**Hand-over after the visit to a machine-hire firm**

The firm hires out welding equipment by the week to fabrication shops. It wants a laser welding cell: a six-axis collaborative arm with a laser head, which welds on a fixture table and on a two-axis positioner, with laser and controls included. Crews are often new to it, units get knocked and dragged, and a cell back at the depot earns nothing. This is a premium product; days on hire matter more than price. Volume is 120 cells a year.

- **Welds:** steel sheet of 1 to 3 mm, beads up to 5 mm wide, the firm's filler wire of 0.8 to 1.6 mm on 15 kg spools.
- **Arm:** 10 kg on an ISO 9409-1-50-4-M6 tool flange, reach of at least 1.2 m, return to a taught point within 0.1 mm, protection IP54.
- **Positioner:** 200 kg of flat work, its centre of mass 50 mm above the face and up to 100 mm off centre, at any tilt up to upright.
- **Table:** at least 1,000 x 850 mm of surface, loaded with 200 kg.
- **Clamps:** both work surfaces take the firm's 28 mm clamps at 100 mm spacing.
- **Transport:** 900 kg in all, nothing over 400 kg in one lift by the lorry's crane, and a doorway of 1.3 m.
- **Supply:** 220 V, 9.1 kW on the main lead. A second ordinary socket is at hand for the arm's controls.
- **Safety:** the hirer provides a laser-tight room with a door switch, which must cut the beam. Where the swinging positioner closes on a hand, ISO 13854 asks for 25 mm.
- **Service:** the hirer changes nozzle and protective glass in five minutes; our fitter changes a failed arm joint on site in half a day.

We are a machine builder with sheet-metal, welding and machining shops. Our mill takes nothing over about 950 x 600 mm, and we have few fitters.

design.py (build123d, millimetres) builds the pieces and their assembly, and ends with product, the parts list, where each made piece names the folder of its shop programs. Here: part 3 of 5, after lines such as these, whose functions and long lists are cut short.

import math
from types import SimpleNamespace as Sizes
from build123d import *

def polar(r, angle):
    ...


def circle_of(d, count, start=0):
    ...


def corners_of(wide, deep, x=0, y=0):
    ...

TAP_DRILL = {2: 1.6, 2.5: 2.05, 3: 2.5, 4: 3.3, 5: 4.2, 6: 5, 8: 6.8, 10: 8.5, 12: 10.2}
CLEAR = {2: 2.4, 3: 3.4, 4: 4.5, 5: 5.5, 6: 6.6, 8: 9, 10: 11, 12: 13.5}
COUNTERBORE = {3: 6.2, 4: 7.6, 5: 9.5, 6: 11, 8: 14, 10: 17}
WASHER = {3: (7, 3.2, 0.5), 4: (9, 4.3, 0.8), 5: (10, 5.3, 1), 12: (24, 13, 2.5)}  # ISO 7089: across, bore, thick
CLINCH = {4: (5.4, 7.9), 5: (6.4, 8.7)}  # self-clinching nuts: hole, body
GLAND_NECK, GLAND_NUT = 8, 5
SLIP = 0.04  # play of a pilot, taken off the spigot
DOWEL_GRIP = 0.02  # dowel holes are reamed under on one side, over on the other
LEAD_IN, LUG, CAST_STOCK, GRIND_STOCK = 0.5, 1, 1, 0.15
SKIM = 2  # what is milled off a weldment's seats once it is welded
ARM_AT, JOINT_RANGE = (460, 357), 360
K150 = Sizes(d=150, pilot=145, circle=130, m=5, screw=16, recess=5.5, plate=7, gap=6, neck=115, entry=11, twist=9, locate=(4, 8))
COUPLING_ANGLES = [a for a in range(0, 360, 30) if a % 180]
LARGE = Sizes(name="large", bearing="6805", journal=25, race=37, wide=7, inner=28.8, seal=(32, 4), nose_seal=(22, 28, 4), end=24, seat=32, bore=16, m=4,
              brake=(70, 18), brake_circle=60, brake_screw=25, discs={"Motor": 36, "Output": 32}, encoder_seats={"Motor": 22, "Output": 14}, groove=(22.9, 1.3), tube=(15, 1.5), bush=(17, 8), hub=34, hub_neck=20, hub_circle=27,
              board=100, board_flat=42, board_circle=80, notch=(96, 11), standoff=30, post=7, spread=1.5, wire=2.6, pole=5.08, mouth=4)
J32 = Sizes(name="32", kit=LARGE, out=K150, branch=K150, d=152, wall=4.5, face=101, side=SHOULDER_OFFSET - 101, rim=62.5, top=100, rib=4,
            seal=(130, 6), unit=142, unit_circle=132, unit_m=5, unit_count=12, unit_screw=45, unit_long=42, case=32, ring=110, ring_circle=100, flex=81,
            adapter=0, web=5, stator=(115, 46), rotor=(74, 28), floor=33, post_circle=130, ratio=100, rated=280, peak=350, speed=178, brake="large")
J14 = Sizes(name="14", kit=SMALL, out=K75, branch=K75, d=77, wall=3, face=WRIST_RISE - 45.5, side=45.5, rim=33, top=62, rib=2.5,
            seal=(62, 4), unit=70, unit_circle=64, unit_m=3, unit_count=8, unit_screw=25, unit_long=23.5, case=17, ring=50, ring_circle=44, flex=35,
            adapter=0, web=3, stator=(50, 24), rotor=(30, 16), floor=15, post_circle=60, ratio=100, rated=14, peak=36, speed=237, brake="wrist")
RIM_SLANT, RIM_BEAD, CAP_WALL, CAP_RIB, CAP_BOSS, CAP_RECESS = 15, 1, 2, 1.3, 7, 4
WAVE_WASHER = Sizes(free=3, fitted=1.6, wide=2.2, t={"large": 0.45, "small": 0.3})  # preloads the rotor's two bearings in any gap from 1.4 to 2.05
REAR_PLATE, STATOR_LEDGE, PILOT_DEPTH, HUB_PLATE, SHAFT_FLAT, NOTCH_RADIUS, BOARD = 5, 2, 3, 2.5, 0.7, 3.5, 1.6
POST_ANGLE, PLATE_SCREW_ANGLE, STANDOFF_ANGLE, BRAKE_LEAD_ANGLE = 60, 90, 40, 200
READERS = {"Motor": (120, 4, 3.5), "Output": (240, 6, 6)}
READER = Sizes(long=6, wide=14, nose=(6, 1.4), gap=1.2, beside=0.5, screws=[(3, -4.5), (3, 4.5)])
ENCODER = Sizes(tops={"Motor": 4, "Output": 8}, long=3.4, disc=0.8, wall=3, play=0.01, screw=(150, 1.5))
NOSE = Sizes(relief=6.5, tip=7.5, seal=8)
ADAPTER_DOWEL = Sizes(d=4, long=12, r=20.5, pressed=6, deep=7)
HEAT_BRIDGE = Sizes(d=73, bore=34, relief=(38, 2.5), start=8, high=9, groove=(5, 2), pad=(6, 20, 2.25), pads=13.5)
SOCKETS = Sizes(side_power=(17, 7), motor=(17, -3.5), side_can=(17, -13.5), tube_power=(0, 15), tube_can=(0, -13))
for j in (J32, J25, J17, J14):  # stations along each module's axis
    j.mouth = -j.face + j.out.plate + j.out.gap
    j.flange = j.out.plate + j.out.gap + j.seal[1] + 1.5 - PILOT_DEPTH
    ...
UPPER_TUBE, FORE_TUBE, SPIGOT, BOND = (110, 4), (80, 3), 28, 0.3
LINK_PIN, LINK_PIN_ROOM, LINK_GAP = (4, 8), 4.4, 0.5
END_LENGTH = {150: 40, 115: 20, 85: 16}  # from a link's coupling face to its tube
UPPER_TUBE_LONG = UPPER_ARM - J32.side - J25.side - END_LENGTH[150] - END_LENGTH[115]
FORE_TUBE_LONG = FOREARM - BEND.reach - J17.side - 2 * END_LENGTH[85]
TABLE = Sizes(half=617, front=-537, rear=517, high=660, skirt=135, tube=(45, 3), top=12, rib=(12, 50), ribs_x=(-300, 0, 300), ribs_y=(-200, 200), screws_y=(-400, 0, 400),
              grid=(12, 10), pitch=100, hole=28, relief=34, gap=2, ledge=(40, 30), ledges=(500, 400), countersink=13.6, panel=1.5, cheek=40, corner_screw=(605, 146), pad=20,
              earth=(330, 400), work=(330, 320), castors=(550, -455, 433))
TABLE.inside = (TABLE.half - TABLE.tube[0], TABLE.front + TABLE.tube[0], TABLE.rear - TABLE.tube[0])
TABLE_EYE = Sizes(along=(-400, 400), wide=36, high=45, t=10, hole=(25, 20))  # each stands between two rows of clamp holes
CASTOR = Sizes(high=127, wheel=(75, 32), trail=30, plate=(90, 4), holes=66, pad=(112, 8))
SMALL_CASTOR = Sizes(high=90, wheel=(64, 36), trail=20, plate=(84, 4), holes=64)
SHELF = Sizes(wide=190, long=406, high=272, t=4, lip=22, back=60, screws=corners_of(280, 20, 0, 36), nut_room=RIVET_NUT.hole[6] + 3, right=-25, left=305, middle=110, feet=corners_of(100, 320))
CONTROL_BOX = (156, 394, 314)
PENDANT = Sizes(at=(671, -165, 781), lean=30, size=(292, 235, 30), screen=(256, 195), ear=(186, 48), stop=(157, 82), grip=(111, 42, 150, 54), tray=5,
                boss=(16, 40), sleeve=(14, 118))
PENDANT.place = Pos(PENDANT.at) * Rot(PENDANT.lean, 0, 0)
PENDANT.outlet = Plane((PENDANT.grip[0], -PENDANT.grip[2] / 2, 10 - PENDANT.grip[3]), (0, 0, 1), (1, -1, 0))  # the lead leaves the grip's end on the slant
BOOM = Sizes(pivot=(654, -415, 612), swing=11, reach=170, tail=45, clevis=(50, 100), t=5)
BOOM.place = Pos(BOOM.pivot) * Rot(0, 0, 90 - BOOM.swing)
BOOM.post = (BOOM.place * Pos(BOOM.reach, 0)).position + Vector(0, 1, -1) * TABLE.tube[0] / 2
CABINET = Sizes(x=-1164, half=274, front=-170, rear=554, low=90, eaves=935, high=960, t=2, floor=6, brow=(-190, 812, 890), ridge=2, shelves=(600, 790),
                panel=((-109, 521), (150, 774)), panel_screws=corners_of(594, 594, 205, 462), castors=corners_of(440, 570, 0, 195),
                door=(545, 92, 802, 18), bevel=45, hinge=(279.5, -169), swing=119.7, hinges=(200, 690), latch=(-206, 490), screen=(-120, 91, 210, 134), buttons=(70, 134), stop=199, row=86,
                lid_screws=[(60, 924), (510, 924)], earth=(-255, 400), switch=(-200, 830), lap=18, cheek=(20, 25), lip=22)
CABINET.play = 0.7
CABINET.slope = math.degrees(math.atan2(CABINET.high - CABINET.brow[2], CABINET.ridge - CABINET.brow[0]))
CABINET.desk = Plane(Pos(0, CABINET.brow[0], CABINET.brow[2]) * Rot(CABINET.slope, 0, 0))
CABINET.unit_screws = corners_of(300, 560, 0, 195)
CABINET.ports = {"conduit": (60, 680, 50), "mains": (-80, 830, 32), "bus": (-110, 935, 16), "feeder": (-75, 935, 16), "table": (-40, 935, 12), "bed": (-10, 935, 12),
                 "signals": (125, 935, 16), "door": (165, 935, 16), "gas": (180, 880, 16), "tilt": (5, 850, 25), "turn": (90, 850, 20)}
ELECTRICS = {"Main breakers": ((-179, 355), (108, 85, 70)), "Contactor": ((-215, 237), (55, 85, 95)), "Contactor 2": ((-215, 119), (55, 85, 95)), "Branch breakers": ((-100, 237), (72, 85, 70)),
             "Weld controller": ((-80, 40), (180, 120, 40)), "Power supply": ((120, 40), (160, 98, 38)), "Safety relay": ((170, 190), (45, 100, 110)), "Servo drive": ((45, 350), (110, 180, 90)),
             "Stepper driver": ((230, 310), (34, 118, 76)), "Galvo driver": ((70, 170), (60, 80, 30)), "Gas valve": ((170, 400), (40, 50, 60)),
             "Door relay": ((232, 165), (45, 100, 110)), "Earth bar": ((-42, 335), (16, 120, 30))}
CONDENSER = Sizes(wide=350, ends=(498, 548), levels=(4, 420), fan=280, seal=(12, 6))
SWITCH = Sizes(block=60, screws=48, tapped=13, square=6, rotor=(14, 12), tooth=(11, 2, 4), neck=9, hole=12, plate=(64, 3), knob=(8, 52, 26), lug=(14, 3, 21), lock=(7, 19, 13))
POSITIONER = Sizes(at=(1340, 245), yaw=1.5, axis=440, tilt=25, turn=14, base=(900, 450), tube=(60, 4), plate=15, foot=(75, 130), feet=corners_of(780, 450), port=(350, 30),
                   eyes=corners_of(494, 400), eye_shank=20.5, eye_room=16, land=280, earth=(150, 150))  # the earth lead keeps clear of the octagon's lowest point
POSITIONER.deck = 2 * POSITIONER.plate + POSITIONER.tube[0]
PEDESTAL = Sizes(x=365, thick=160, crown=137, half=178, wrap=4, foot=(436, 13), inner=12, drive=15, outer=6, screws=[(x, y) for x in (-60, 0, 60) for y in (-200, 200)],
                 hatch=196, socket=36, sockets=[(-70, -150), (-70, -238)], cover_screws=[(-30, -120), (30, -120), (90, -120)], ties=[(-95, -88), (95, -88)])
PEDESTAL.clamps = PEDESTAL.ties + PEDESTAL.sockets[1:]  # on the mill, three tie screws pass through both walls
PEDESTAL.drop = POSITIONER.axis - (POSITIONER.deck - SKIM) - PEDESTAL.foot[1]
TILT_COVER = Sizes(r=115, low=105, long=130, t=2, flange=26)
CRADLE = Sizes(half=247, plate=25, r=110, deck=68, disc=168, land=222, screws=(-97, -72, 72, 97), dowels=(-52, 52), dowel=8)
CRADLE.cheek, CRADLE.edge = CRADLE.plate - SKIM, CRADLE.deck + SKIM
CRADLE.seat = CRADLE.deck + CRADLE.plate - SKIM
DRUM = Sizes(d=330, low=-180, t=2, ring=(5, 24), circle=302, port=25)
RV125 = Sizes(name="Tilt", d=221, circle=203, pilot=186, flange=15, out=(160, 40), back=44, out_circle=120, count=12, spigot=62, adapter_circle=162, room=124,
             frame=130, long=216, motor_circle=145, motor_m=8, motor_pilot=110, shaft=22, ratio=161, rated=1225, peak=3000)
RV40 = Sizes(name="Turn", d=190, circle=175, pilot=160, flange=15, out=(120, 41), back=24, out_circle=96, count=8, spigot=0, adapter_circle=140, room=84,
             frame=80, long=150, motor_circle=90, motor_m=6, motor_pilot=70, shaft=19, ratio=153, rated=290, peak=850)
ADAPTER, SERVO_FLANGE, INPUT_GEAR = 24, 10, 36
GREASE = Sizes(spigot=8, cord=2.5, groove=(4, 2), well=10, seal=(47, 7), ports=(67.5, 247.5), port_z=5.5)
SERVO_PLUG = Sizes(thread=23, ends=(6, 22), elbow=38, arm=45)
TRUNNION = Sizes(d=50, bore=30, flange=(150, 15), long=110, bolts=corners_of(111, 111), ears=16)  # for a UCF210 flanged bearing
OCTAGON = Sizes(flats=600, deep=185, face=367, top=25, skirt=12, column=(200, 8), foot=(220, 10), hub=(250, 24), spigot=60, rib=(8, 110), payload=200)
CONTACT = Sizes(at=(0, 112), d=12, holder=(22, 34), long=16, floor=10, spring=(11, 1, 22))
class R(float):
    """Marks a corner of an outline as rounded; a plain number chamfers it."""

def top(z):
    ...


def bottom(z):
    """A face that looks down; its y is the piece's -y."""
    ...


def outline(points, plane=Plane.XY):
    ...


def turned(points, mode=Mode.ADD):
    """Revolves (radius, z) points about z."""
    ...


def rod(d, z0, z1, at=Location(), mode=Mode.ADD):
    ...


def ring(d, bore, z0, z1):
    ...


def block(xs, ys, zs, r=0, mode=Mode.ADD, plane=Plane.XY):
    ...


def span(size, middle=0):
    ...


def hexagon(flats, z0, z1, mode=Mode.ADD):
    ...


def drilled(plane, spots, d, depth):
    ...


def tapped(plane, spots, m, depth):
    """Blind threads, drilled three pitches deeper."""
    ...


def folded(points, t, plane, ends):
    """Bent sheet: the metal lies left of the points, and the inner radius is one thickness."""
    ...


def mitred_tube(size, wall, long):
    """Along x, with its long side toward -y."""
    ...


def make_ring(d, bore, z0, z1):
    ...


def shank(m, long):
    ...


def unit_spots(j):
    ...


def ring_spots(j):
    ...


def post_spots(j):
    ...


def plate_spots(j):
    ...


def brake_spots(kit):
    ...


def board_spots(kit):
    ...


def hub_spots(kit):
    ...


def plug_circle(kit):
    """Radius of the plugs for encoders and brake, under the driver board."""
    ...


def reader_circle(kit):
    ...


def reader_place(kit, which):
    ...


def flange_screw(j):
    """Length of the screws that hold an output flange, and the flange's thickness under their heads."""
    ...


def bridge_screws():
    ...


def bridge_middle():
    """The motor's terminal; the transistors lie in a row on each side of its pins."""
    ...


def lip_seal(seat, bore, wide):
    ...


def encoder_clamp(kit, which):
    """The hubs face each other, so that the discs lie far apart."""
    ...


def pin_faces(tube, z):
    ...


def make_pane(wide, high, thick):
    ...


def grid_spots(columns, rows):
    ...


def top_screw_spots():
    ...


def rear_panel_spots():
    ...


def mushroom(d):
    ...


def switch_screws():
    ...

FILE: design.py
def make_switch_plate():
    (size, t), (long, thick, high), (d, reach, z), beside = SWITCH.plate, SWITCH.lug, SWITCH.lock, SWITCH.knob[0] / 2
    with BuildPart() as part:
        block(span(size), span(size), (0, t), 4)
        block(span(long, reach), (-beside - thick, -beside), (t, high))
        drilled(Plane.XZ.offset(beside + thick), [(reach, z)], d, thick)
        drilled(top(t), [(0, 0)], SWITCH.neck, t)
        drilled(top(t), switch_screws(), CLEAR[4], t)
    return part.part


def make_switch_knob():
    """Switched on; its square drives the rotor."""
    (thick, long, high), (d, reach, z), t = SWITCH.knob, SWITCH.lock, SWITCH.plate[1]
    with BuildPart() as part:
        block(span(SWITCH.square), span(SWITCH.square), (-SWITCH.rotor[1], 0))
        rod(SWITCH.neck - 0.1, 0, t)
        rod(20, t, t + 6)
        block(span(thick), span(long), (t + 1, high), 2)
        drilled(Plane.YZ.offset(thick / 2), [(reach, z)], d, thick)
    return part.part


def make_grommet(d, t):
    with BuildPart() as part:
        turned([(d / 2 - 4, -2), (d / 2 + 1, -2, 1), (d / 2 + 1, 0), (d / 2, 0), (d / 2, t), (d / 2 + 3, t), (d / 2 + 3, t + 2, 1), (d / 2 - 4, t + 2)])
    return part.part


def make_blind_grommet():
    d, t = PEDESTAL.socket, PEDESTAL.outer
    with BuildPart() as part:
        add(make_grommet(d, t))
        rod(d - 4, t - 1, t + 1)
    return part.part


def make_cable_lug(m):
    with BuildPart() as part:
        rod(2 * m, 0, LUG)
        block((-3 * m, 0), span(m + 1), (0, LUG))
        block((-3 * m, -1.5 * m), span(m + 1), (0, m + 1))
        drilled(top(LUG), [(0, 0)], m + 0.4, LUG)
    return part.part


def make_cabinet_floor():
    c = CABINET
    with BuildPart() as part:
        block(span(2 * (c.half - c.t)), (c.front, c.rear), (0, c.floor))
        drilled(top(c.floor), [p for at in c.castors for p in corners_of(SMALL_CASTOR.holes, SMALL_CASTOR.holes, *at)] + c.unit_screws, 6, c.floor)
    return part.part


def cabinet_shelf(nuts):
    c = CABINET
    inner = c.half - c.t
    with BuildPart() as part:
        folded([(inner, -25), (inner, 0), (-inner, 0), (-inner, -25)], c.t, Plane.XZ, (50 - c.rear, -c.front - 40))
        folded([(c.rear - 46, -25), (c.rear - 46, 0), (c.front + 36, 0), (c.front + 36, -25)], c.t, Plane.YZ, span(2 * inner - 4 * c.t))
        for m, spots in nuts.items():
            drilled(top(0), spots, CLINCH[m][0], c.t)
    return part.part


def make_source_shelf():
    return cabinet_shelf({5: CABINET.unit_screws})

def unit_ears(name):
    deep = ELECTRICS[name][1][1]
    return [(0, -deep / 2 - 8), (0, deep / 2 + 8)]


def electrics_screws():
    return {4: [(x + a, y + b) for name, ((x, y), _) in ELECTRICS.items() for a, b in unit_ears(name)], 5: [CABINET.earth]}


def make_electrics_shelf():
    return cabinet_shelf(electrics_screws())


def make_electrical_unit(name):
    wide, deep, high = ELECTRICS[name][1]
    with BuildPart() as part:
        block(span(wide), span(deep), (0, high), 2)
        block(span(20), span(deep + 30), (0, 2), 2)
        drilled(top(2), unit_ears(name), CLEAR[4], 2)
    return part.part


def make_laser_source():
    with BuildPart() as part:
        block(span(440), span(520, 195), (0, 132), 3)
        block(span(340), span(584, 195), (0, 3), 3)
        drilled(top(3), CABINET.unit_screws, CLEAR[5], 3)
    return part.part


def make_chiller():
    """An open chassis: tank, pump, compressor, condenser and fan"""
    with BuildPart() as part:
        block(span(360), (-105, CONDENSER.ends[1]), (0, 4), 5)
        block((-130, 130), (-60, 110), (4, 300), 15)
        rod(90, 4, 190, Pos(110, 210))
        rod(130, 4, 280, Pos(-80, 220))
        block(span(CONDENSER.wide), CONDENSER.ends, CONDENSER.levels)
        rod(CONDENSER.fan, 0, 70, Pos(0, CONDENSER.ends[0], 230) * Rot(90, 0, 0))
        drilled(top(4), CABINET.unit_screws, CLEAR[6], 4)
    return part.part


def console_screws():
    return [tuple(CABINET.desk.from_local_coords((0, y, -13)))[1:] for y in (45, 110)]


def desk_run(z):
    """How far up the console's slope that height lies."""
    return (z - CABINET.brow[2]) / math.sin(math.radians(CABINET.slope))


def make_console():
    """Under the apron it returns and drops behind the door's top, which closes the groove between them to 2 mm."""
    c, t = CABINET, CABINET.t
    (y, low, high), (sx, sy, wide, tall) = c.brow, c.screen
    edge, inner, knee, ridge = c.half + c.play, c.half - t - c.play, desk_run(c.eaves), desk_run(c.high)
    narrow = inner - (c.high - c.eaves) + 4
    with BuildPart() as part:
        folded([(c.ridge + 15.5, c.high), (c.ridge, c.high), (y, high), (y, low), (c.front, low), (c.front, low - c.lip)], t, Plane.YZ, span(2 * edge))
        for way in (-1, 1):
            corner = [(edge, knee), (narrow, ridge - 4), (narrow, ridge + 30), (edge, ridge + 30)]
            extrude(outline([(way * a, b) for a, b in corner], c.desk), 20, both=True, mode=Mode.SUBTRACT)
            block((way * inner, way * edge), (c.front - 2 * t, c.front + t), (low - c.lip, low + t), mode=Mode.SUBTRACT)  # the lip goes between the walls
        block(span(wide - 16, sx), span(tall - 16, sy), (-t, 0), 2, Mode.SUBTRACT, c.desk)
        drilled(c.desk, [(x, c.row) for x in (*c.buttons, c.stop)], 22.3, t)
    return part.part


def make_console_cheek():
    """Closes an end of the console, down the slope and the apron, and laps over the wall."""
    c, (deep, wide), knee = CABINET, CABINET.cheek, desk_run(CABINET.eaves)
    y, low, high = c.brow
    tip, heel = (tuple(c.desk.from_local_coords((0, knee, -under)))[1:] for under in (0, deep))
    throat = heel[1] - (heel[0] - y - wide) * math.tan(math.radians(c.slope))
    with BuildPart() as part:
        extrude(outline([(y, low), (y, high, R(2 * c.t)), tip, (*heel, R(c.t)), (y + wide, throat, R(c.t)), (y + wide, low, R(c.t))]), c.t)
        drilled(top(c.t), console_screws(), CLEAR[5], c.t)
    return part.part


def make_touch_panel():
    wide, tall = CABINET.screen[2:]
    with BuildPart() as part:
        block(span(wide), span(tall), (0, 5), 3)
        block(span(wide - 16.4), span(tall - 16.4), (-32, 0), 3)
        block(span(wide - 40), span(tall - 36), (3, 5), mode=Mode.SUBTRACT)
    return part.part


def make_touch_screen():
    return make_pane(CABINET.screen[2] - 40, CABINET.screen[3] - 36, 1.5)


def make_panel_clamp():
    wide, tall = CABINET.screen[2:]
    with BuildPart() as part:
        block(span(wide), span(tall), (-6, 0), 3)
        block(span(wide - 16.4), span(tall - 16.4), (-6, 0), 3, Mode.SUBTRACT)
    return part.part


def make_push_button():
    with BuildPart() as part:
        turned([(0, -32), (11, -32, 1), (11, 0), (13, 0), (13, 3, 1), (9, 3), (9, 5, R(1)), (0, 5)])
    return part.part


def make_stop_button():
    with BuildPart() as part:
        rod(22, -40, 0)
        mushroom(40)
    return part.part


def make_button_nut():
    with BuildPart() as part:
        hexagon(27, -4, 0)
        drilled(top(0), [(0, 0)], 22, 4)
    return part.part


def make_door():
    """Its face lies at z = 0; x is the cabinet's -x. The foot is bevelled, and the sides run on beside it."""
    (wide, low, high, deep), t = CABINET.door, TABLE.panel
    knee = low + CABINET.bevel
    with BuildPart() as part:
        folded([(low, deep - t), (knee, 0), (high, 0), (high, deep)], t, Plane.YZ, span(wide - 4 * t))
        folded([(-wide / 2, deep), (-wide / 2, 0), (wide / 2, 0), (wide / 2, deep)], t, Plane.XZ, (2 * t - high, -knee - 2 * t))
        for x in (-wide / 2, wide / 2 - t):
            extrude(outline([(knee + 2 * t, 2 * t), (knee + 2 * t, deep), (low, deep), (low, deep - 2 * t), (knee - 8, 2 * t)], Plane.YZ.offset(x)), t, dir=RIGHT)
        drilled(top(TABLE.panel), [(-CABINET.latch[0], CABINET.latch[1] + 35)], 28.3, TABLE.panel)
        drilled(top(TABLE.panel), [(-CABINET.latch[0], CABINET.latch[1] + z) for z in (-40, 0)], CLEAR[4], TABLE.panel)
    return part.part


def make_hinge_pin():
    with BuildPart() as part:
        turned([(0, 0), (5, 0), (5, 33), (3.5, 33), (3.5, 55, 1), (0, 55)])
        block((CABINET.half - CABINET.hinge[0], -2), (1, 30), (0, 30))
    return part.part


def make_hinge_socket():
    with BuildPart() as part:
        rod(10, 0, 30)
        block((CABINET.door[0] / 2 - CABINET.hinge[0], -2), (-17, -3), (0, 30))
        drilled(bottom(0), [(0, 0)], 7.1, 23)
    return part.part


def make_latch_plate():
    """z points into the cabinet from the door's face; two lugs end the quarter turn."""
    with BuildPart() as part:
        block(span(32), (-90, 20), (-6, 0), 4)
        rod(28, 0, 20)
        block((4, 9), (-10.5, -7), (20, 23))
        block((-10.5, -7), (4, 9), (20, 23))
        drilled(top(20), [(0, 0)], 12.1, 26)
        drilled(top(0), [(0, -35), (0, -75)], 4, 5.5)
    return part.part


def make_latch_handle():
    with BuildPart() as part:
        block(span(18), (-80, 12), (-13, -6.1), 4)
        rod(12, -7, 20)
        block(span(8), span(8), (20, 22.7))
        drilled(top(22.7), [(0, 0)], 5, 12)
    return part.part


def make_latch_cam():
    """Its ramps take up a millimetre of scatter in door and strike."""
    with BuildPart() as part:
        block((-7, 56), span(14), (20, 23), 6.99)
        for way in (-1, 1):
            extrude(outline([(3 * way, 20), (7 * way, 20), (7 * way, 21)], Plane.YZ.offset(36)), 20, dir=(1, 0, 0), mode=Mode.SUBTRACT)
        block(span(8.1), span(8.1), (20, 23), mode=Mode.SUBTRACT)
    return part.part


def make_strike():
    with BuildPart() as part:
        folded([(0, 22), (0, 0), (24, 0)], CABINET.t, Plane.XY, span(40))
    return part.part


# ================================================================ positioner
def make_base_beam():
    (size, wall), (long, deep) = POSITIONER.tube, POSITIONER.base
    with BuildPart() as part:
        mitred_tube(size, wall, long)
        drilled(top(size / 2), [(x, y + (deep - size) / 2) for x, y in POSITIONER.eyes if y < 0], POSITIONER.eye_room, size)  # for the eyebolts' tips, and the tie screws on the mill
    return part.part


def make_base_tie():
    with BuildPart() as part:
        mitred_tube(*POSITIONER.tube, POSITIONER.base[1])
    return part.part


def make_anchor_foot():
    wide, long = POSITIONER.foot
    with BuildPart() as part:
        block(span(wide), span(long, 10), (0, POSITIONER.plate), 5)
        drilled(top(POSITIONER.plate), [(-19, -33), (19, -33)], CLEAR[12], POSITIONER.plate)
    return part.part


def make_bed_plate():
    (long, deep), t = POSITIONER.base, POSITIONER.plate
    with BuildPart() as part:
        block(span(long - 6), span(deep - 6), (0, t), 5)
        for way in (-1, 1):  # both pedestals' lands are milled in one clamping
            block((way * POSITIONER.land, way * long), span(deep), (t - SKIM, t), mode=Mode.SUBTRACT)
        drilled(top(t), [(way * PEDESTAL.x + x, y) for way in (-1, 1) for x, y in PEDESTAL.screws], 10, t)
        drilled(top(t), POSITIONER.eyes, 12, t)
        drilled(top(t), [(way * POSITIONER.port[0], 0) for way in (-1, 1)], POSITIONER.port[1] + 10, t)  # for the leads
        drilled(top(t), [POSITIONER.earth], 6, t)
    return part.part


def make_eyebolt():
    with BuildPart() as part:
        shank(12, POSITIONER.eye_shank)
        turned([(0, 0), (15, 0), (15, 6), (8, 12), (0, 12)])
        with Locations(Pos(0, 0, 31) * Rot(0, 90, 0) * Rot(0, 0, 180)):
            Torus(21, 6)
    return part.part


def pedestal_flank(inset):
    """Foot and upper end of a pedestal's straight flank, from the tilt axis."""
    lean = math.degrees(math.acos(PEDESTAL.crown / math.hypot(PEDESTAL.half, PEDESTAL.drop)) - math.atan2(PEDESTAL.drop, PEDESTAL.half))
    return (PEDESTAL.half - inset / math.cos(math.radians(lean)), -PEDESTAL.drop), polar(PEDESTAL.crown - inset, lean), lean


def arch(foot, knee):
    with BuildSketch() as sketch:
        with BuildLine():
            Polyline((-knee[0], knee[1]), (-foot[0], foot[1]), foot, knee)
            ThreePointArc(knee, (0, math.hypot(*knee)), (-knee[0], knee[1]))
        make_face()
    return sketch.sketch


def pedestal_wall(t):
    extrude(arch(*pedestal_flank(PEDESTAL.wrap)[:2]), t)


def make_pedestal_wrap():
    inner, _, lean = pedestal_flank(PEDESTAL.wrap)
    with BuildPart() as part:
        extrude(arch(*pedestal_flank(0)[:2]), PEDESTAL.thick)
        extrude(arch(*pedestal_flank(PEDESTAL.wrap)[:2]), PEDESTAL.thick, mode=Mode.SUBTRACT)
        for way in (-1, 1):  # the sheet's ends are square
            block(span(20), (-5, 0), (0, PEDESTAL.thick), mode=Mode.SUBTRACT, plane=Plane(Pos(way * inner[0], inner[1]) * Rot(0, 0, way * lean)))
    return part.part


def case_spots(rv):
    return circle_of(rv.circle, 12, 15)


def output_spots(rv):
    return circle_of(rv.out_circle, rv.count, 180 / rv.count)


def adapter_spots(rv):
    return circle_of(rv.adapter_circle, 4)


def servo_spots(rv):
    return circle_of(rv.motor_circle, 4, 45)


def spot_face(rv):
    return rv.d + 4


def grease_ports(rv):
    return [Plane(Pos(0, 0, -rv.back - GREASE.port_z) * Rot(0, 0, a) * Plane.YZ.offset(rv.pilot / 2 - 1).location) for a in GREASE.ports]


def make_drive_wall():
    t = PEDESTAL.drive
    with BuildPart() as part:
        pedestal_wall(t)
        drilled(bottom(0), [(0, 0)], spot_face(RV125), SKIM)
        drilled(top(t), [(0, 0)], RV125.pilot, t)
        drilled(top(t), case_spots(RV125), 8, t)
        drilled(top(t), PEDESTAL.clamps, CLEAR[6], t)
    return part.part


def make_idler_wall():
    with BuildPart() as part:
        pedestal_wall(PEDESTAL.inner)
        drilled(top(PEDESTAL.inner), [(0, 0)], TRUNNION.d + 6, PEDESTAL.inner)
        drilled(top(PEDESTAL.inner), TRUNNION.bolts, 12, PEDESTAL.inner)
    return part.part


def hatch_spots():
    return circle_of(PEDESTAL.hatch + 20, 3, 90)


def make_outer_wall():
    t = PEDESTAL.outer
    with BuildPart() as part:
        pedestal_wall(t)
        drilled(top(t), [(0, 0)], PEDESTAL.hatch, t)
        drilled(top(t), PEDESTAL.sockets, PEDESTAL.socket, t)
        drilled(top(t), PEDESTAL.ties, CLEAR[10], t)
        drilled(top(t), PEDESTAL.cover_screws + hatch_spots(), 5, t)
    return part.part


def make_hatch():
    """Covers on the idler pedestal what the hood covers on the other"""
    r = TILT_COVER.r + 2
    with BuildPart() as part:
        extrude(arch((r, -TILT_COVER.low - 20), (r, 0)), TILT_COVER.t)
        drilled(top(TILT_COVER.t), hatch_spots(), CLEAR[5], TILT_COVER.t)
    return part.part


def make_servo_socket():
    pilot, wall, neck, end = PEDESTAL.socket / 2 - 0.15, PEDESTAL.outer, SERVO_PLUG.thread / 2, SERVO_PLUG.ends[1]
    with BuildPart() as part:
        turned([(0, -wall - GLAND_NECK), (16, -wall - GLAND_NECK, LEAD_IN), (16, 0.5 - wall), (pilot, 0.5 - wall, LEAD_IN), (pilot, 0), (21, 0), (21, 4, 1), (neck, 4), (neck, end), (0, end)])
    return part.part


def make_servo_plug():
    """Angled; its lead leaves toward -x. Its coupling nut is drawn as one with it"""
    neck, (mouth, floor), crown = SERVO_PLUG.thread / 2, SERVO_PLUG.ends, SERVO_PLUG.elbow + 14
    with BuildPart() as part:
        turned([(neck, mouth), (15, mouth), (15, crown, R(2)), (0, crown), (0, floor), (neck, floor)])
        rod(22, 0, SERVO_PLUG.arm, Pos(0, 0, SERVO_PLUG.elbow) * Rot(0, -90, 0))
    return part.part


def make_pedestal_foot():
    long, t = PEDESTAL.foot
    with BuildPart() as part:
        block(span(PEDESTAL.thick + 4), span(long), (0, t), 4)
        drilled(top(t), PEDESTAL.screws, CLEAR[10], t)
        drilled(top(t), [(POSITIONER.port[0] - PEDESTAL.x, 0)], POSITIONER.port[1], t)
    return part.part


def make_tilt_hood():
    r, t, low = TILT_COVER.r, TILT_COVER.t, TILT_COVER.t - TILT_COVER.low
    with BuildPart() as part:
        extrude(arch((r, low), (r, 0)), TILT_COVER.long)
        extrude(arch((r - t, low), (r - t, 0)), TILT_COVER.long, mode=Mode.SUBTRACT)
    return part.part


def make_hood_end():
    """End, floor and screw flange of the tilt motor's hood."""
    r, t, low, long = TILT_COVER.r - TILT_COVER.t, TILT_COVER.t, -TILT_COVER.low, TILT_COVER.long
    with BuildPart() as part:
        folded([(0, long), (low, long), (low, t), (low - TILT_COVER.flange, t)], t, Plane.YZ, span(2 * r))
        with BuildSketch(top(long)):
            Circle(r)
            split(bisect_by=Plane.XZ, keep=Keep.BOTTOM)
        extrude(amount=-t)
        drilled(top(t), PEDESTAL.cover_screws, CLEAR[5], t)
    return part.part


def make_cycloidal_case(rv):
    pilot, inner, recess = (rv.pilot - SLIP) / 2, rv.out[0] / 2 + 0.04, GREASE.spigot + 1 - rv.back
    with BuildPart() as part:
        turned([(rv.room / 2, -rv.back, 1), (pilot, -rv.back, 1), (pilot, 0), (rv.d / 2, 0), (rv.d / 2, rv.flange, 1), (pilot - 2, rv.flange), (pilot - 2, rv.out[1] - 10, 1),
                (inner, rv.out[1] - 10), (inner, 14 - rv.back), (22, 14 - rv.back), (22, recess), (rv.room / 2, recess)])
        drilled(top(rv.flange), case_spots(rv), CLEAR[8], rv.flange)
        drilled(bottom(-rv.back), adapter_spots(rv), 8, 12)
    return part.part


def make_cycloidal_output(rv):
    d, face = rv.out
    with BuildPart() as part:
        turned([(0, 14.05 - rv.back), (d / 2, 14.05 - rv.back), (d / 2, face, 1), (0, face)])
        if rv.spigot:
            turned([(0, face), ((rv.spigot - SLIP) / 2, face), ((rv.spigot - SLIP) / 2, face + 6, 1), (0, face + 6)])
        drilled(bottom(-rv.back), [(0, 0)], INPUT_GEAR + 0.2, 41)
        drilled(top(face), output_spots(rv), 10, 18)
    return part.part


def make_input_gear(rv):
    end = 6 - rv.back - ADAPTER
    with BuildPart() as part:
        turned([(0, end), (INPUT_GEAR / 2, end, 1), (INPUT_GEAR / 2, 40 - rv.back), (0, 40 - rv.back)])
        add(make_servo_shaft(rv), mode=Mode.SUBTRACT)
    return part.part


def make_input_seal():
    with BuildPart() as part:
        lip_seal(GREASE.seal[0], INPUT_GEAR, GREASE.seal[1])
    return part.part


def make_servo_adapter(rv):
    r, face, seat, spigot, well = rv.pilot / 2 - 1, -rv.back - ADAPTER, rv.motor_pilot / 2, (rv.room - SLIP) / 2, rv.room / 2 - 7
    tip, floor, seal, root = GREASE.spigot - rv.back, -rv.back - GREASE.well, GREASE.seal[0] / 2, rv.room / 2 - GREASE.groove[1]
    (low, high), shoulder = span(GREASE.groove[0], GREASE.spigot / 2 - rv.back), floor - GREASE.seal[1]
    with BuildPart() as part:
        turned([(seat, face, LEAD_IN), (r, face, 1), (r, -rv.back, 1), (spigot, -rv.back), (spigot, low), (root, low), (root, high), (spigot, high), (spigot, tip, LEAD_IN), (well, tip),
                (well, floor), (seal, floor, LEAD_IN), (seal, shoulder), (INPUT_GEAR / 2 + 2, shoulder), (INPUT_GEAR / 2 + 2, face + 5), (seat, face + 5)])
        drilled(bottom(face), adapter_spots(rv), CLEAR[8], ADAPTER)
        drilled(bottom(face), adapter_spots(rv), COUNTERBORE[8], 9)
        tapped(bottom(face), servo_spots(rv), rv.motor_m, 17)
        for port in grease_ports(rv):
            drilled(port, [(0, 0)], 6, 9)
            drilled(port, [(0, 0)], TAP_DRILL[6], r - well + 1)
    return part.part


def make_servo(rv):
    face, size = -rv.back - ADAPTER, rv.frame
    with BuildPart() as part:
        block(span(size), span(size), (face - SERVO_FLANGE, face), size / 10)
        extrude(outline([(x * size / 2, y * size / 2, 0.35 * size) for x, y in ((-1, -1), (1, -1), (1, 1), (-1, 1))], top(face)), -rv.long)
        rod(rv.motor_pilot - SLIP, face, face + 4)
        drilled(top(face + 4), [(0, 0)], rv.shaft + 0.06, 60)
        drilled(top(face), servo_spots(rv), CLEAR[rv.motor_m], SERVO_FLANGE)
    return part.part


def make_servo_shaft(rv):
    face = -rv.back - ADAPTER
    with BuildPart() as part:
        rod(rv.shaft, face - 55.95, face + 42)
        block((0, rv.shaft / 2 + 2.5), span(6), (face + 5, face + 42))  # key
    return part.part


def make_cradle_cheek(blank=False):
    """As a blank it has stock on the edge that carries the deck."""
    r, t = CRADLE.r, CRADLE.cheek
    edge = Plane.XZ.offset(CRADLE.edge)
    with BuildPart() as part:
        extrude(arch((r, -CRADLE.edge - SKIM * blank), (r, 0)), t)
        drilled(top(t), [(0, 0)], RV125.spigot, t)
        if not blank:
            drilled(top(t), output_spots(RV125), CLEAR[10], t)
            tapped(edge, [(x, t / 2) for x in CRADLE.screws], 10, 20)
            drilled(edge, [(x, t / 2) for x in CRADLE.dowels], CRADLE.dowel - DOWEL_GRIP, 10)
    return part.part


def over_the_cheeks(ys):
    return [(way * (CRADLE.half - CRADLE.cheek / 2), y) for way in (-1, 1) for y in ys]


def drum_spots():
    return circle_of(DRUM.circle, 6)


def make_cradle_deck(blank=False):
    t = CRADLE.plate
    with BuildPart() as part:
        with BuildSketch() as shape:
            Rectangle(2 * CRADLE.half - SKIM, 2 * CRADLE.r)
            Circle(CRADLE.disc)
            fillet([v for v in shape.vertices() if abs(v.X) < CRADLE.disc], 20)
        extrude(amount=t)
        drilled(top(t), [(0, 0)], RV40.pilot, t)
        if not blank:
            for way in (-1, 1):
                block((way * CRADLE.land, way * CRADLE.half), span(2 * CRADLE.r), (0, SKIM), mode=Mode.SUBTRACT)
            drilled(top(t), over_the_cheeks(CRADLE.screws), CLEAR[10], t)
            drilled(bottom(SKIM), over_the_cheeks(CRADLE.dowels), CRADLE.dowel + DOWEL_GRIP, 12)
            drilled(top(t), [(0, 0)], spot_face(RV40), SKIM)
            drilled(top(t), case_spots(RV40), 8, t)
            drilled(top(t), drum_spots(), CLEAR[5], t)
            drilled(top(t), [CONTACT.at], CLEAR[6], t)
    return part.part


def make_trunnion():
    (d, t), r, spigot, bore = TRUNNION.flange, TRUNNION.d / 2 - 0.01, (RV125.spigot - SLIP) / 2, TRUNNION.bore / 2
    with BuildPart() as part:
        turned([(bore, -6, 2), (spigot, -6, 1), (spigot, 0), (d / 2, 0, 1), (d / 2, t, 1), (r, t, R(3)), (r, TRUNNION.long, 1), (bore, TRUNNION.long, 2)])
        drilled(top(t), output_spots(RV125), 10, t)
    return part.part


def make_idler_housing():
    with BuildPart() as part:
        block(span(143), span(143), (0, TRUNNION.ears), 16)
        rod(110, TRUNNION.ears, 40)
        drilled(top(40), [(0, 0)], 63, 40)
        drilled(top(34), [(0, 0)], 72.06, 24.06)
        drilled(top(TRUNNION.ears), TRUNNION.bolts, 16, TRUNNION.ears)
    return part.part


def make_idler_ring():
    with BuildPart() as part:
        ring(62, TRUNNION.d, 3, 54)
        ring(72, TRUNNION.d, 9.97, 33.97)
    return part.part


def make_drum():
    with BuildPart() as part:
        ring(DRUM.d, DRUM.d - 2 * DRUM.t, DRUM.low, CRADLE.deck)
        drilled(Plane.YZ, [(0, 0)], DRUM.port, DRUM.d)
    return part.part


def make_drum_floor():
    with BuildPart() as part:
        rod(DRUM.d - 2 * DRUM.t - 0.1, 0, DRUM.t)
    return part.part


def make_drum_ring():
    t, wide = DRUM.ring
    with BuildPart() as part:
        ring(DRUM.d - 2 * DRUM.t - 0.1, DRUM.circle - wide, 0, t)
        drilled(top(t), drum_spots(), 5, t)
    return part.part


def make_contact_holder():
    (d, long), bore = CONTACT.holder, CONTACT.d / 2
    with BuildPart() as part:
        turned([(3, 0), (d / 2, 0, LEAD_IN), (d / 2, long, LEAD_IN), (bore, long, LEAD_IN), (bore, CONTACT.floor), (3, CONTACT.floor)])
    return part.part


def make_work_contact():
    with BuildPart() as part:
        turned([(0, 0), (CONTACT.d / 2 - 0.04, 0, 1), (CONTACT.d / 2 - 0.04, -CONTACT.long, LEAD_IN), (0, -CONTACT.long)])
    return part.part


def contact_spring_long():
    return RV40.out[1] - SKIM - CONTACT.floor - CONTACT.long


def make_contact_spring():
    outer, wire, _ = CONTACT.spring
    return make_ring(outer, outer - 2 * wire, 0, contact_spring_long())


def octagon_bolts():
    return grid_spots(2, 2)


def make_table_hub():
    (d, t), seat, spigot = OCTAGON.hub, (RV40.out[0] + SLIP) / 2, (OCTAGON.spigot - SLIP) / 2
    with BuildPart() as part:
        turned([(0, 0), (seat, 0), (seat, -4, LEAD_IN), (seat + 4, -4), (seat + 4, 0), (d / 2, 0, 1), (d / 2, t, 1), (spigot, t), (spigot, t + 6, 1), (0, t + 6)])
        drilled(top(t + 6), [(0, 0)], 40, t + 6)
        drilled(top(t), output_spots(RV40), CLEAR[10], t)
        drilled(top(t), output_spots(RV40), COUNTERBORE[10], 11)
        drilled(top(t), octagon_bolts(), 12, t)
    return part.part


def make_column_foot():
    d, t = OCTAGON.foot
    with BuildPart() as part:
        ring(d, OCTAGON.spigot, 0, t)
        drilled(top(t), octagon_bolts(), CLEAR[12], t)
    return part.part


def column_start():
    return CRADLE.seat + RV40.out[1] + OCTAGON.hub[1] + OCTAGON.foot[1]


def make_column():
    d, wall = OCTAGON.column
    return make_ring(d, d - 2 * wall, column_start(), OCTAGON.face - OCTAGON.top)


def make_octagon_top():
    with BuildPart() as part:
        with BuildSketch():
            RegularPolygon(OCTAGON.flats / 2, 8, major_radius=False, rotation=22.5)
        extrude(amount=OCTAGON.top)
        drilled(top(OCTAGON.top), [(x, y) for x, y in grid_spots(6, 6) if abs(x) + abs(y) <= OCTAGON.flats / 2], TABLE.hole, OCTAGON.top)
    return part.part


def make_octagon_skirt():
    """Along x; its outer face lies at z = 0."""
    half, t = OCTAGON.flats / 2 * math.tan(math.pi / 8), OCTAGON.skirt
    inner = half - t * math.tan(math.pi / 8)
    with BuildPart() as part:
        extrude(outline([(-half, 0), (half, 0), (inner, -t), (-inner, -t)], Plane.XZ), (OCTAGON.deep - OCTAGON.top) / 2, both=True)
        drilled(top(0), [(x, y + (OCTAGON.deep + OCTAGON.top) / 2 - TABLE.pitch) for x, y in [(0, 0), *grid_spots(2, 2)]], TABLE.hole, t)
    return part.part


def make_octagon_rib():
    t, deep = OCTAGON.rib
    inner, outer = OCTAGON.column[0] / 2, OCTAGON.flats / 2 - OCTAGON.skirt
    with BuildPart() as part:
        extrude(outline([(inner, 0, 8), (outer, 0, 8), (outer, -deep / 2), (inner, -deep)]), t / 2, both=True)
    return part.part


# ================================================================ how it goes together
places, bodies, joins, cables, order = {}, {"ground": []}, [], [], []
joints, couples, drives, stops, tools, flows = [], [], [], [], [], []
UP, DOWN, RIGHT, LEFT, BACK, FRONT = (0, 0, 1), (0, 0, -1), (1, 0, 0), (-1, 0, 0), (0, 1, 0), (0, -1, 0)


def numbers(vector):
    return [round(v, 6) for v in vector]


class Bench:
    """Places copies in one frame, on one body, and notes the steps that fit them."""

    def __init__(self, frame=Location(), body="ground", steps=order):
        self.frame, self.body, self.steps = frame, body, steps

    def on(self, at=Location(), body=None):
        return Bench(self.frame * at, body or self.body, self.steps)

    def aside(self, group):
        self.steps.append({"group": group, "steps": []})
        return Bench(self.frame, self.body, self.steps[-1]["steps"])

    def point(self, *p):
        return (self.frame * Pos(*p)).position

    def way(self, way):
        return numbers((self.point(*way) - self.frame.position).normalized())

    def path(self, *points):
        return [(self.body, self.point(*p)) for p in points]

    def add(self, piece, at=Location()):
        places.setdefault(piece, []).append(self.frame * (at.location if isinstance(at, Plane) else at))
        bodies.setdefault(self.body, []).append(f"{piece}-{len(places[piece])}")
        return bodies[self.body][-1]

    def step(self, copies, way, travel, twist=0):
        self.steps.append({"put": copies} | ({"from": self.way(way), "travel": travel} if any("put" in s for s in self.steps) else {}))
        if twist:
            self.steps[-1]["turn"] = {"at": numbers(self.frame.position), "axis": self.way(UP), "angle": twist}
        return copies

    def put(self, piece, at=Location(), way=UP, travel=60, **joined):
        """Fits one copy; each further word names a join and the copies that it joins to."""
        copy = self.step([self.add(piece, at)], way, travel)[0]
        joins.extend([copy, other, how] for how, others in joined.items() for other in ([others] if isinstance(others, str) else others))
        return copy

    def screws(self, piece, plane, spots, travel=60):
        return self.step([self.add(piece, plane.location * Pos(*p)) for p in spots], tuple(plane.z_dir), travel)

    def clinched(self, piece, at, way, travel, nuts, weld=()):
        """Presses self-clinching nuts into a sheet and fits it; nuts lists size, plane and spots in the sheet's coordinates."""
        name = f"{piece.lower()} {len(places.get(piece, ())) + 1}"
        bench = self.aside(name).on(at)
        sheet = bench.put(piece)
        joins.extend([nut, sheet, "press"] for m, plane, spots in nuts for nut in bench.screws(f"Clinch nut M{m}", plane, spots, 10))
        joins.extend([sheet, other, "weld"] for other in weld)
        self.step([f"@{name}"], way, travel)
        return sheet

    def earth(self, plane, spot):
        """A ring lug under a screw of its own; gives the start of its lead."""
        lug = self.on(plane.location * Pos(*spot) * Rot(0, 0, -90))
        lug.put("Cable lug M6", travel=20)
        lug.screws("Screw M6x10", top(LUG), [(0, 0)], 20)
        return lug.path((-18, 0, 3.5), (-45, 0, 3.5))

    def gland(self, m, wall):
        self.put(f"Gland M{m}", travel=20)
        self.put(f"Gland nut M{m}", Pos(0, 0, -wall), DOWN, 20)

    def via(self, way, travel):
        """The last step comes round a corner."""
        step = self.steps[-1]
        so_far = step.get("path") or [numbers(Vector(step.pop("from")) * step.pop("travel"))]
        step["path"] = [*so_far, numbers(Vector(self.way(way)) * travel)]

    def hinge(self, name, on, moves, swing=None, **more):
        joints.append({"name": name, "type": "hinge", "on": on, "moves": moves, "at": numbers(self.frame.position), "axis": self.way(UP)} | ({"range": swing} if swing else {}) | more)


def wire(d, colour, path, bend=3.3):
    """A lead along straight runs, with its corners rounded to so many diameters."""
    ways = [(b - a).normalized() for (_, a), (_, b) in zip(path, path[1:])]
    runs = [(b - a).length for (_, a), (_, b) in zip(path, path[1:])]
    wants = [0, *(bend * d * math.tan(math.radians(a.get_angle(b)) / 2) for a, b in zip(ways, ways[1:])), 0]
    share = [min(1, 0.97 * run / (a + b + 1e-9)) for run, a, b in zip(runs, wants, wants[1:])]
    through = [(*path[0], ways[0])]
    for k, (body, p) in enumerate(path[1:-1], 1):
        cut = wants[k] * min(share[k - 1 : k + 1])
        through += [(body, p - ways[k - 1] * cut, ways[k - 1]), (body, p + ways[k] * cut, ways[k])] if cut > 0.2 * d else [(body, p, (ways[k - 1] + ways[k]).normalized())]
    through.append((*path[-1], ways[-1]))
    cables.append({"d": d, "finish": f"{colour} plastic", "through": [[body, numbers(p), numbers(way)] for body, p, way in through]})


def hose(d, colour, path):
    """A hose that hangs in a smooth curve; between its ends it touches the middle of each run from point to point."""
    runs = list(zip(path, path[1:]))
    points = [path[0], *((body, (a + b) / 2) for (body, a), (_, b) in runs[1:-1]), path[-1]]
    cables.append({"d": d, "finish": f"{colour} plastic", "through": [[body, numbers(p), numbers((b - a).normalized())] for (body, p), ((_, a), (_, b)) in zip(points, runs)]})


def world(body, *points):
    return [(body, Vector(p)) for p in points]


def fit_castor(bench, c, name):
    """With its brake on, it neither rolls nor swivels"""
    parts = [bench.add(f"{name} fork"), bench.add(f"{name} wheel", Pos(0, -c.trail, c.wheel[0] / 2) * Rot(0, 90, 0))]
    bench.step(parts + ([bench.add("Castor pedal"), bench.add("Castor lever")] if c is CASTOR else []), DOWN, 60)
    bench.screws("Screw M6x10", bottom(c.high - c.plate[1]), corners_of(c.holes, c.holes), 14)

def fit_table():
    b, size = Bench().aside("table"), TABLE.tube[0]
    x, front, rear, middle = TABLE.half - size / 2, TABLE.front + size / 2, TABLE.rear - size / 2, (TABLE.front + TABLE.rear) / 2

    def rails(z, under=()):
        long = [b.put("Long rail", Pos(0, y, z) * Rot(0, 0, a), weld=under[k::2]) for k, (y, a) in enumerate(((front, 0), (rear, 180)))]
        return long, [b.put("Side rail", Pos(way * x, middle, z) * Rot(0, 0, 90 * way), weld=long) for way in (-1, 1)]

    low_long, low_side = rails(TABLE.skirt + size / 2)
    legs = [b.put("Leg", Pos(way * x, y) * Rot(0, 0, a), weld=low_long[k]) for way in (-1, 1) for k, (y, a) in enumerate(((front, 180), (rear, 0)))]
    sides = ((-1, SHELF.left, "Left panel"), (1, SHELF.right, "Right panel"))
    posts = [[b.put("Shelf post", Pos(way * x, y + dy) * Rot(0, 0, 90 - 90 * way), weld=rail) for dy, _ in SHELF.screws[::2]] for (way, y, _), rail in zip(sides, low_side)]
    long, side = rails(TABLE.high - size / 2, legs)
    joins.extend([post, rail, "weld"] for pair, rail in zip(posts, side) for post in pair)
    under = TABLE.high - TABLE.top
    ribs = [b.put("Long rib", Pos(0, y, under) * Plane.XZ.location, travel=80, weld=side) for y in TABLE.ribs_y]
    cross = [b.put("Cross rib", Pos(at, 0, under) * Plane.YZ.location, travel=80, weld=long + ribs) for at in TABLE.ribs_x]
    b.put("Arm pad", Pos(0, 0, under - TABLE.pad), weld=[ribs[-1], cross[-1], long[1], side[1]])
    for i, k in ((0, 0), (0, 1), (1, 0)):  # the arm pad carries the fourth corner
        across, along = 2 * i - 1, 2 * k - 1
        b.put("Ledge", Pos(across * TABLE.ledges[0], TABLE.inside[1 + k], under) * Rot(0, 0, -90 * along), weld=long[k])
        b.put("Ledge", Pos(across * TABLE.inside[0], along * TABLE.ledges[1], under) * Rot(0, 0, 180 * i), weld=side[i])
    for way, rail in zip((-1, 1), side):
        for y in TABLE_EYE.along:
            b.put("Table eye", Pos(way * x, y, TABLE.high), weld=rail)
    wheels = [(Pos(way * TABLE.castors[0], y), [low_long[k], rail]) for way, rail in zip((-1, 1), low_side) for k, y in enumerate(TABLE.castors[1:])]
    for at, to in wheels:
        b.put("Castor pad", at * Pos(0, 0, CASTOR.high), DOWN, weld=to)
    for (way, _, panel), low, high in zip(sides, low_side, side):  # stitch welds
        b.put(panel, Plane.YZ.offset(way * TABLE.half - (way < 0) * TABLE.panel), (way, 0, 0), weld=[low, high])
    b.put("Pendant clevis", Pos(BOOM.pivot), RIGHT, weld=side[1])
    front_face, rear_face = Plane.XZ.offset(-TABLE.front), Plane((0, TABLE.rear, 0), LEFT, BACK)
    # The rivet nuts are set after coating; each bulges behind its wall
    joins.extend([nut, low_long[0], "crimp"] for nut in b.screws("Rivet nut M5", front_face, rear_panel_spots()[::2], 20))
    joins.extend([nut, rail, "crimp"] for nut, rail in zip(b.screws("Rivet nut M5", rear_face, rear_panel_spots(), 20), 2 * [low_long[1], long[1]]))
    for (way, y, _), pair in zip(sides, posts):
        face = Plane((way * TABLE.half, y, SHELF.high), (0, way, 0), (way, 0, 0))
        joins.extend([nut, pair[k // 2], "crimp"] for k, nut in enumerate(b.screws("Rivet nut M6", face, [(way * a, z) for a, z in SHELF.screws], 20)))
    earth, work = (b.earth(bottom(under - TABLE.pad), (x, -y)) for x, y in (TABLE.earth, TABLE.work))
    for at, _ in wheels:
        fit_castor(b.on(at), CASTOR, "Castor")
    b = Bench()
    b.step(["@table"], UP, 100)
    b.put("Rear panel", Plane.XZ.offset(-TABLE.rear - TABLE.panel), BACK)
    b.screws("Button screw M5x12", rear_face.offset(TABLE.panel), rear_panel_spots())
    g = b.aside("front")
    panel = g.put("Front panel")
    for way in (-1, 1):
        g.put("Front cheek", Plane.YZ.offset(way * (TABLE.half + 0.3) - (way < 0) * TABLE.panel), (way, 0, 0), weld=panel)
    b.step(["@front"], UP, 560)
    b.screws("Button screw M5x12", front_face.offset(TABLE.panel), rear_panel_spots()[::2])
    b.put("Table top", Pos(0, 0, under))
    b.screws("Countersunk screw M6x20", top(TABLE.high - 0.08), top_screw_spots())
    left, right = (b.on(Pos(way * (TABLE.half + TABLE.panel), y, SHELF.high) * Rot(0, 0, 90 - 90 * way)) for way, y, _ in sides)
    for bench in (left, right):
        bench.put("Shelf", way=RIGHT)
        bench.screws("Button screw M6x16", Plane.YZ.offset(SHELF.t), SHELF.screws, 17)
    feeder, box = left.on(Pos(SHELF.middle, 0)), right.on(Pos(SHELF.middle, 0))
    feeder.step([feeder.add("Feeder"), feeder.add("Spool", Pos(5, -120, 184) * Rot(0, 90, 0))], UP, 450)
    face = box.on(Plane.XZ.offset(CONTROL_BOX[1] / 2).location)
    lamps = [face.add("Green lamp", Pos(-48 + 30 * k, 262)) for k in range(2)] + [face.add("Red lamp", Pos(-48 + 30 * k, 210)) for k in range(4)]
    handle = [box.add(piece, Pos(0, -10, CONTROL_BOX[2])) for piece in ("Box handle", "Box grip")]
    box.step([box.add("Control box"), *handle, face.add("Box stop", Pos(40, 260)), *lamps], RIGHT, 200)
    for bench in (feeder, box):
        bench.screws("Screw M6x12", bottom(-SHELF.t), SHELF.feet)
    g = b.aside("pendant boom")
    boom = g.put("Pendant boom", BOOM.place)
    holder = g.put("Pendant tray", PENDANT.place * Pos(0, 0, -PENDANT.size[2]), weld=g.put("Pendant post", Pos(BOOM.post), BACK, weld=boom))
    b.step(["@pendant boom"], RIGHT, 50)
    clevis = b.on(Pos(BOOM.pivot))
    clevis.put("Screw M8x65", top(size / 2 + BOOM.t), travel=70)
    clevis.put("Lock nut", bottom(-size / 2 - BOOM.t), DOWN, 20)
    pendant = b.on(PENDANT.place)
    parts = pendant.step([pendant.add("Pendant"), pendant.add("Pendant screen", Pos(0, 0, -2)), pendant.add("Pendant stop", Pos(*PENDANT.stop)), pendant.add("Pendant sleeve", PENDANT.outlet)], UP, 60)
    joins.append([parts[0], holder, "rests"])
    back = CONTROL_BOX[1] / 2
    end = PENDANT.sleeve[1]
    loop = pendant.on(PENDANT.outlet.location).path((0, 0, end), (0, 0, end + 26), (-52, 0, end + 26), (-52, 0, end - 26))
    wire(7, "black", loop + box.path((-55, 60, CONTROL_BOX[2] + 60), (-55, 60, CONTROL_BOX[2])))
    return box, back, feeder, earth, work


# ---------------------------------------------------------------- arm
BUS = [("red", "power", -1), ("black", "power", 1), ("blue", "can", -1), ("white", "can", 1)]


def lead(j, kind, pole):
    """Height of a socket's mouth, and the place of one pole beside its middle."""
    return (j.board + BOARD + j.kit.mouth, pole * j.kit.pole / 2) if kind == "power" else (j.board + BOARD + 2.4, pole * 0.65)


def abreast(kind, pole, d):
    return pole * (d / 2 + 0.1), (d / 2 + 0.1) * (1 if kind == "power" else -1)


def tube_path(b, j, kind, pole, d):
    """From a driver board into the top of its wire tube."""
    (z, x), (a, c), y = lead(j, kind, pole), abreast(kind, pole, d), getattr(SOCKETS, f"tube_{kind}")[1] * j.kit.spread
    return b.path((x, y, z), (a, c, z), (a, c, j.board - 12))


def side_path(b, j, kind, pole, d):
    """From a driver board down the wire channel and out of the side face."""
    (z, beside), (a, c), (x, y) = lead(j, kind, pole), abreast(kind, pole, d), getattr(SOCKETS, f"side_{kind}")
    run, y, edge = j.channel + j.kit.wire + 0.6 + c, y * j.kit.spread + beside, j.kit.board_flat + 1.3 * j.kit.wire
    return b.path((x * j.kit.spread, y, z), (edge, y, z), (edge, y, j.board - 6), (run, a, j.deck + 3), (run, a, c), (j.side + 6, a, c))


def fit_module(name, j, frame, body, out_body, angle, zero, swing=(-JOINT_RANGE, JOINT_RANGE)):
    """Builds one joint module aside; angle is how far its output is turned from the side branch, and its swing is counted from zero."""
    kit, size, m = j.kit, j.name, j.kit.m
    b = Bench(frame, body).aside(name)
    out, spin, far = b.on(Rot(0, 0, angle), out_body), b.on(body=f"{name} rotor"), j.face + j.top
    housing = b.put(f"Housing {size}")
    stator = b.put(f"Stator {size}", way=DOWN, travel=far, glue=housing)
    rear = b.put(f"Rear plate {size}", Pos(0, 0, j.floor), UP, far)
    b.screws(f"Screw M{m}x{2 * m + 4}", top(j.deck), plate_spots(j)[3:])
    b.put(f"Wave washer {kit.name}", Pos(0, 0, j.rear_bearing + kit.wide + WAVE_WASHER.fitted), DOWN, far)
    g = spin.aside(f"{name} shaft")
    shaft = g.put(f"Rotor shaft {size}")
    rotor = g.put(f"Rotor {size}", way=DOWN, travel=far, glue=shaft)
    g.put(f"Tube bush {kit.name}", Pos(0, 0, j.shaft_end), UP, 20, press=shaft)
    races = []
    for z, way in ((j.front_bearing, DOWN), (j.rear_bearing, UP)):
        inner, outer = g.step([g.add(f"Inner ring {kit.name}", Pos(0, 0, z)), b.add(f"Outer ring {kit.name}", Pos(0, 0, z))], way, 70)
        joins.append([inner, shaft, "press"])
        races.append(outer)
    if kit is LARGE:
        g.put("Thrust ring", Pos(0, 0, j.front_bearing), DOWN, 70, snap=shaft)
    b.step([f"@{name} shaft"], DOWN, far)
    front = b.put(f"Front plate {size}", Pos(0, 0, j.unit_back), DOWN, far, glue=races[0])  # retaining compound; the rear ring slides against its washer
    b.put(f"Shaft seal {kit.name}", bottom(j.unit_back + kit.seal[1]), DOWN, far, press=front)  # its lip faces the grease room
    case, spline = b.step([b.add(f"Reducer case {size}"), out.add(f"Reducer ring {size}")], DOWN, far)
    b.screws(f"Screw M{j.unit_m}x{j.unit_screw}", bottom(j.unit_back - j.case), unit_spots(j), 80)
    # The wave generator enters by the flexspline's toothed end. Retaining compound fills seat and flat, so it has no play; the room is greased once that has cured
    wave = spin.put(f"Wave generator {size}", way=DOWN, travel=far, glue=shaft)
    spin.put(f"Circlip {kit.name}", Pos(0, 0, j.wave_face), DOWN, 30, snap=shaft)
    f = J14 if j.adapter else j
    if j.adapter:
        g, pin = out.aside(f"{name} adapter").on(Pos(0, 0, j.ring_face - j.adapter)), ADAPTER_DOWEL
        g.put("Dowel 4x12", Pos(pin.r, 0, pin.pressed - pin.long), DOWN, 20, press=g.put("Output adapter"))
        out.step([f"@{name} adapter"], DOWN, 60)
        out.screws("Screw M3x12", bottom(j.ring_face - j.adapter + 7.5), ring_spots(j))
    b.put(f"Output seal {size}", Pos(0, 0, j.mouth + 0.5), DOWN, press=housing)
    g = out.aside(f"{name} flange").on(Pos(0, 0, -j.face))
    g.put(f"Nose seal {kit.name}", Pos(0, 0, NOSE.seal), press=g.put(f"Output flange {f.name}"))
    out.step([f"@{name} flange"], DOWN, 60)
    long, grip = flange_screw(f)
    out.screws(f"Screw M{f.unit_m}x{long}", bottom(f.flange - grip - j.face), ring_spots(f))
    g = out.aside(f"{name} tube")
    tube = g.put(f"Wire tube {size}", glue=g.put(f"Tube hub {kit.name}", Pos(0, 0, -j.face)))
    out.step([f"@{name} tube"], DOWN, far + 20)
    out.screws("Screw M2x6", bottom(-j.face - HUB_PLATE), hub_spots(kit))
    b.step([b.add(f"Brake {j.brake}", Pos(0, 0, j.deck)), spin.add(f"Brake disc {j.brake}", Pos(0, 0, j.deck))], UP, 60)  # the disc slides on the shaft's flat
    bridged = bridge_screws() if kit is LARGE else []
    b.screws(f"Screw M{m}x{kit.brake_screw}", top(j.brake_back), [p for p in brake_spots(kit) if p not in bridged])
    back = b.on(Pos(0, 0, j.brake_back))
    for which, turns_with in (("Motor", spin.body), ("Output", out_body)):
        hub = back.on(body=turns_with)
        hub.put(f"{which} encoder {kit.name}")
        hub.screws("Set screw M2x3", encoder_clamp(kit, which).offset(-ENCODER.play / 2), [(0, 0)], 10)
    if bridged:
        bridge, (x, y) = back.put("Heat bridge"), bridge_middle()
        back.screws("Screw M4x30", top(HEAT_BRIDGE.high - m), bridged)
        for row in span(HEAT_BRIDGE.pads, x):
            back.put("Gap pad", Pos(row, y, HEAT_BRIDGE.high), glue=bridge)  # self-adhesive
    plugs = plug_circle(kit)
    for which, (_, high, nose) in READERS.items():
        head = b.on(Pos(0, 0, j.brake_back) * reader_place(kit, which))
        head.put(f"{which} read head", way=RIGHT, travel=nose)
        head.via(UP, 60)
        head.screws(f"Screw M2x{high + 4}", top(high), READER.screws)
        reach = plugs - reader_circle(kit)
        wire(1.2, "black", head.path((READER.long, 0, 2), (reach, 0, 2), (reach, 0, j.board - j.brake_back - 2)))
    for y in (-0.5, 0.5):
        wire(0.9, "yellow", b.on(Rot(0, 0, BRAKE_LEAD_ANGLE)).path((kit.brake[0] / 2, y, j.brake_back - 3), (plugs, y, j.brake_back - 3), (plugs, y, j.board - 2)))
    for phase, colour in ((-1, "brown"), (0, "grey"), (1, "black")):
        (x, y), z, edge = (v * kit.spread for v in SOCKETS.motor), lead(j, "power", 0)[0], kit.board_flat + 1.4 * kit.wire
        start, y = (j.stator[0] / 2 - STATOR_LEDGE - kit.wire, 1.1 * phase * kit.wire), y + phase * kit.pole
        wire(kit.wire, colour, b.path((*start, j.stator_back - 1), (*start, j.deck + 4), (edge, y, j.board - 7), (edge, y, z), (x, y, z)))
    b.screws(f"Standoff M3x{kit.standoff}", top(j.deck), board_spots(kit))
    b.screws(f"Post M{m}x{j.top - CAP_BOSS - j.deck}", top(j.deck), post_spots(j), 80)
    b.put(f"Driver board {kit.name}", Pos(0, 0, j.board))
    b.screws("Button screw M3x6", top(j.board + BOARD), board_spots(kit))
    stand_screws(b, j.branch, j.side_face)
    inboard, outboard = (out_body, body) if j is J32 else (body, out_body)
    b.on(Pos(0, 0, j.unit_back - j.case / 2)).hinge(name, inboard, outboard, [zero + end for end in swing])
    b.hinge(f"{name} rotor", body, f"{name} rotor")
    couples.append({"follows": f"{name} rotor", "drive": name, "ratio": (j.ratio + 1) * (-1 if j is J32 else 1), "between": [wave, case if j is J32 else spline], "unit": True})
    drives.append({"joint": name, "by": [stator, rotor], "rated": j.rated, "peak": j.peak, "speed": j.speed, "brake": True})
    return Bench(frame, body)


def fit_cap(b, j):
    """It goes on once the leads from the next module are on the board."""
    m, seat = j.kit.m, j.top - CAP_RECESS
    b.put(f"Cap gasket {j.name}", j.rim_plane)
    b.put(f"Cap {j.name}")
    b.screws(f"Sealing washer M{m}", top(seat), post_spots(j), 20)
    b.screws(f"Button screw M{m}x{2 * m + 2}", top(seat + WASHER[m][2]), post_spots(j), 20)


def stand_screws(b, k, face):
    at = [face * Rot(0, 0, a) * Pos(k.circle / 2, 0, k.plate) * Rot(0, 0, 30) for a in COUPLING_ANGLES]
    b.step([b.add(f"Hexagon screw M{k.m}x{k.screw}", p) for p in at], tuple(Plane(face).z_dir), 30)


def couple(k, frame, body, group, keyed=False):
    """Closes a keyhole coupling; keyed if the group that comes brings the keyholes."""
    b, way = Bench(frame, body), UP if keyed else DOWN
    plate = Bench(frame, body, order[-1]["steps"]) if keyed else b
    ring_copy = plate.put(f"Cover ring {k.d}", way=DOWN, travel=30)
    b.step([f"@{group}"], way, 60, -k.twist if keyed else k.twist)
    b.screws("Set screw M{}x{}".format(*k.locate), Plane.YZ.offset(k.d / 2 - 0.3), [(0, k.plate / 2)], 20)
    band = b.add(f"Band {k.d}")
    order.append({"put": [band], "in_place": "opened"})  # a closed ring, stretched over the link and let go on the seam
    joins.append([band, ring_copy, "press"])  # it grips by its stretch


def fit_link(name, near, far, body, first, tube, last, k):
    b = Bench(near, body).aside(name)
    end = b.put(first)
    pipe = b.put(tube, Pos(0, 0, END_LENGTH[k.d]), glue=end)
    far_end = Bench(far, body, b.steps).put(last, way=DOWN, glue=pipe)
    size, long = (UPPER_TUBE, UPPER_TUBE_LONG) if k is K150 else (FORE_TUBE, FORE_TUBE_LONG)
    for z, spigot in ((SPIGOT / 2, end), (long - SPIGOT / 2, far_end)):
        for face in pin_faces(size, END_LENGTH[k.d] + z):
            b.put("Link pin", face.offset(-LINK_PIN[1]), tuple(face.z_dir), 20, press=pipe, glue=spigot)
    couple(k, near, body, name, keyed=True)
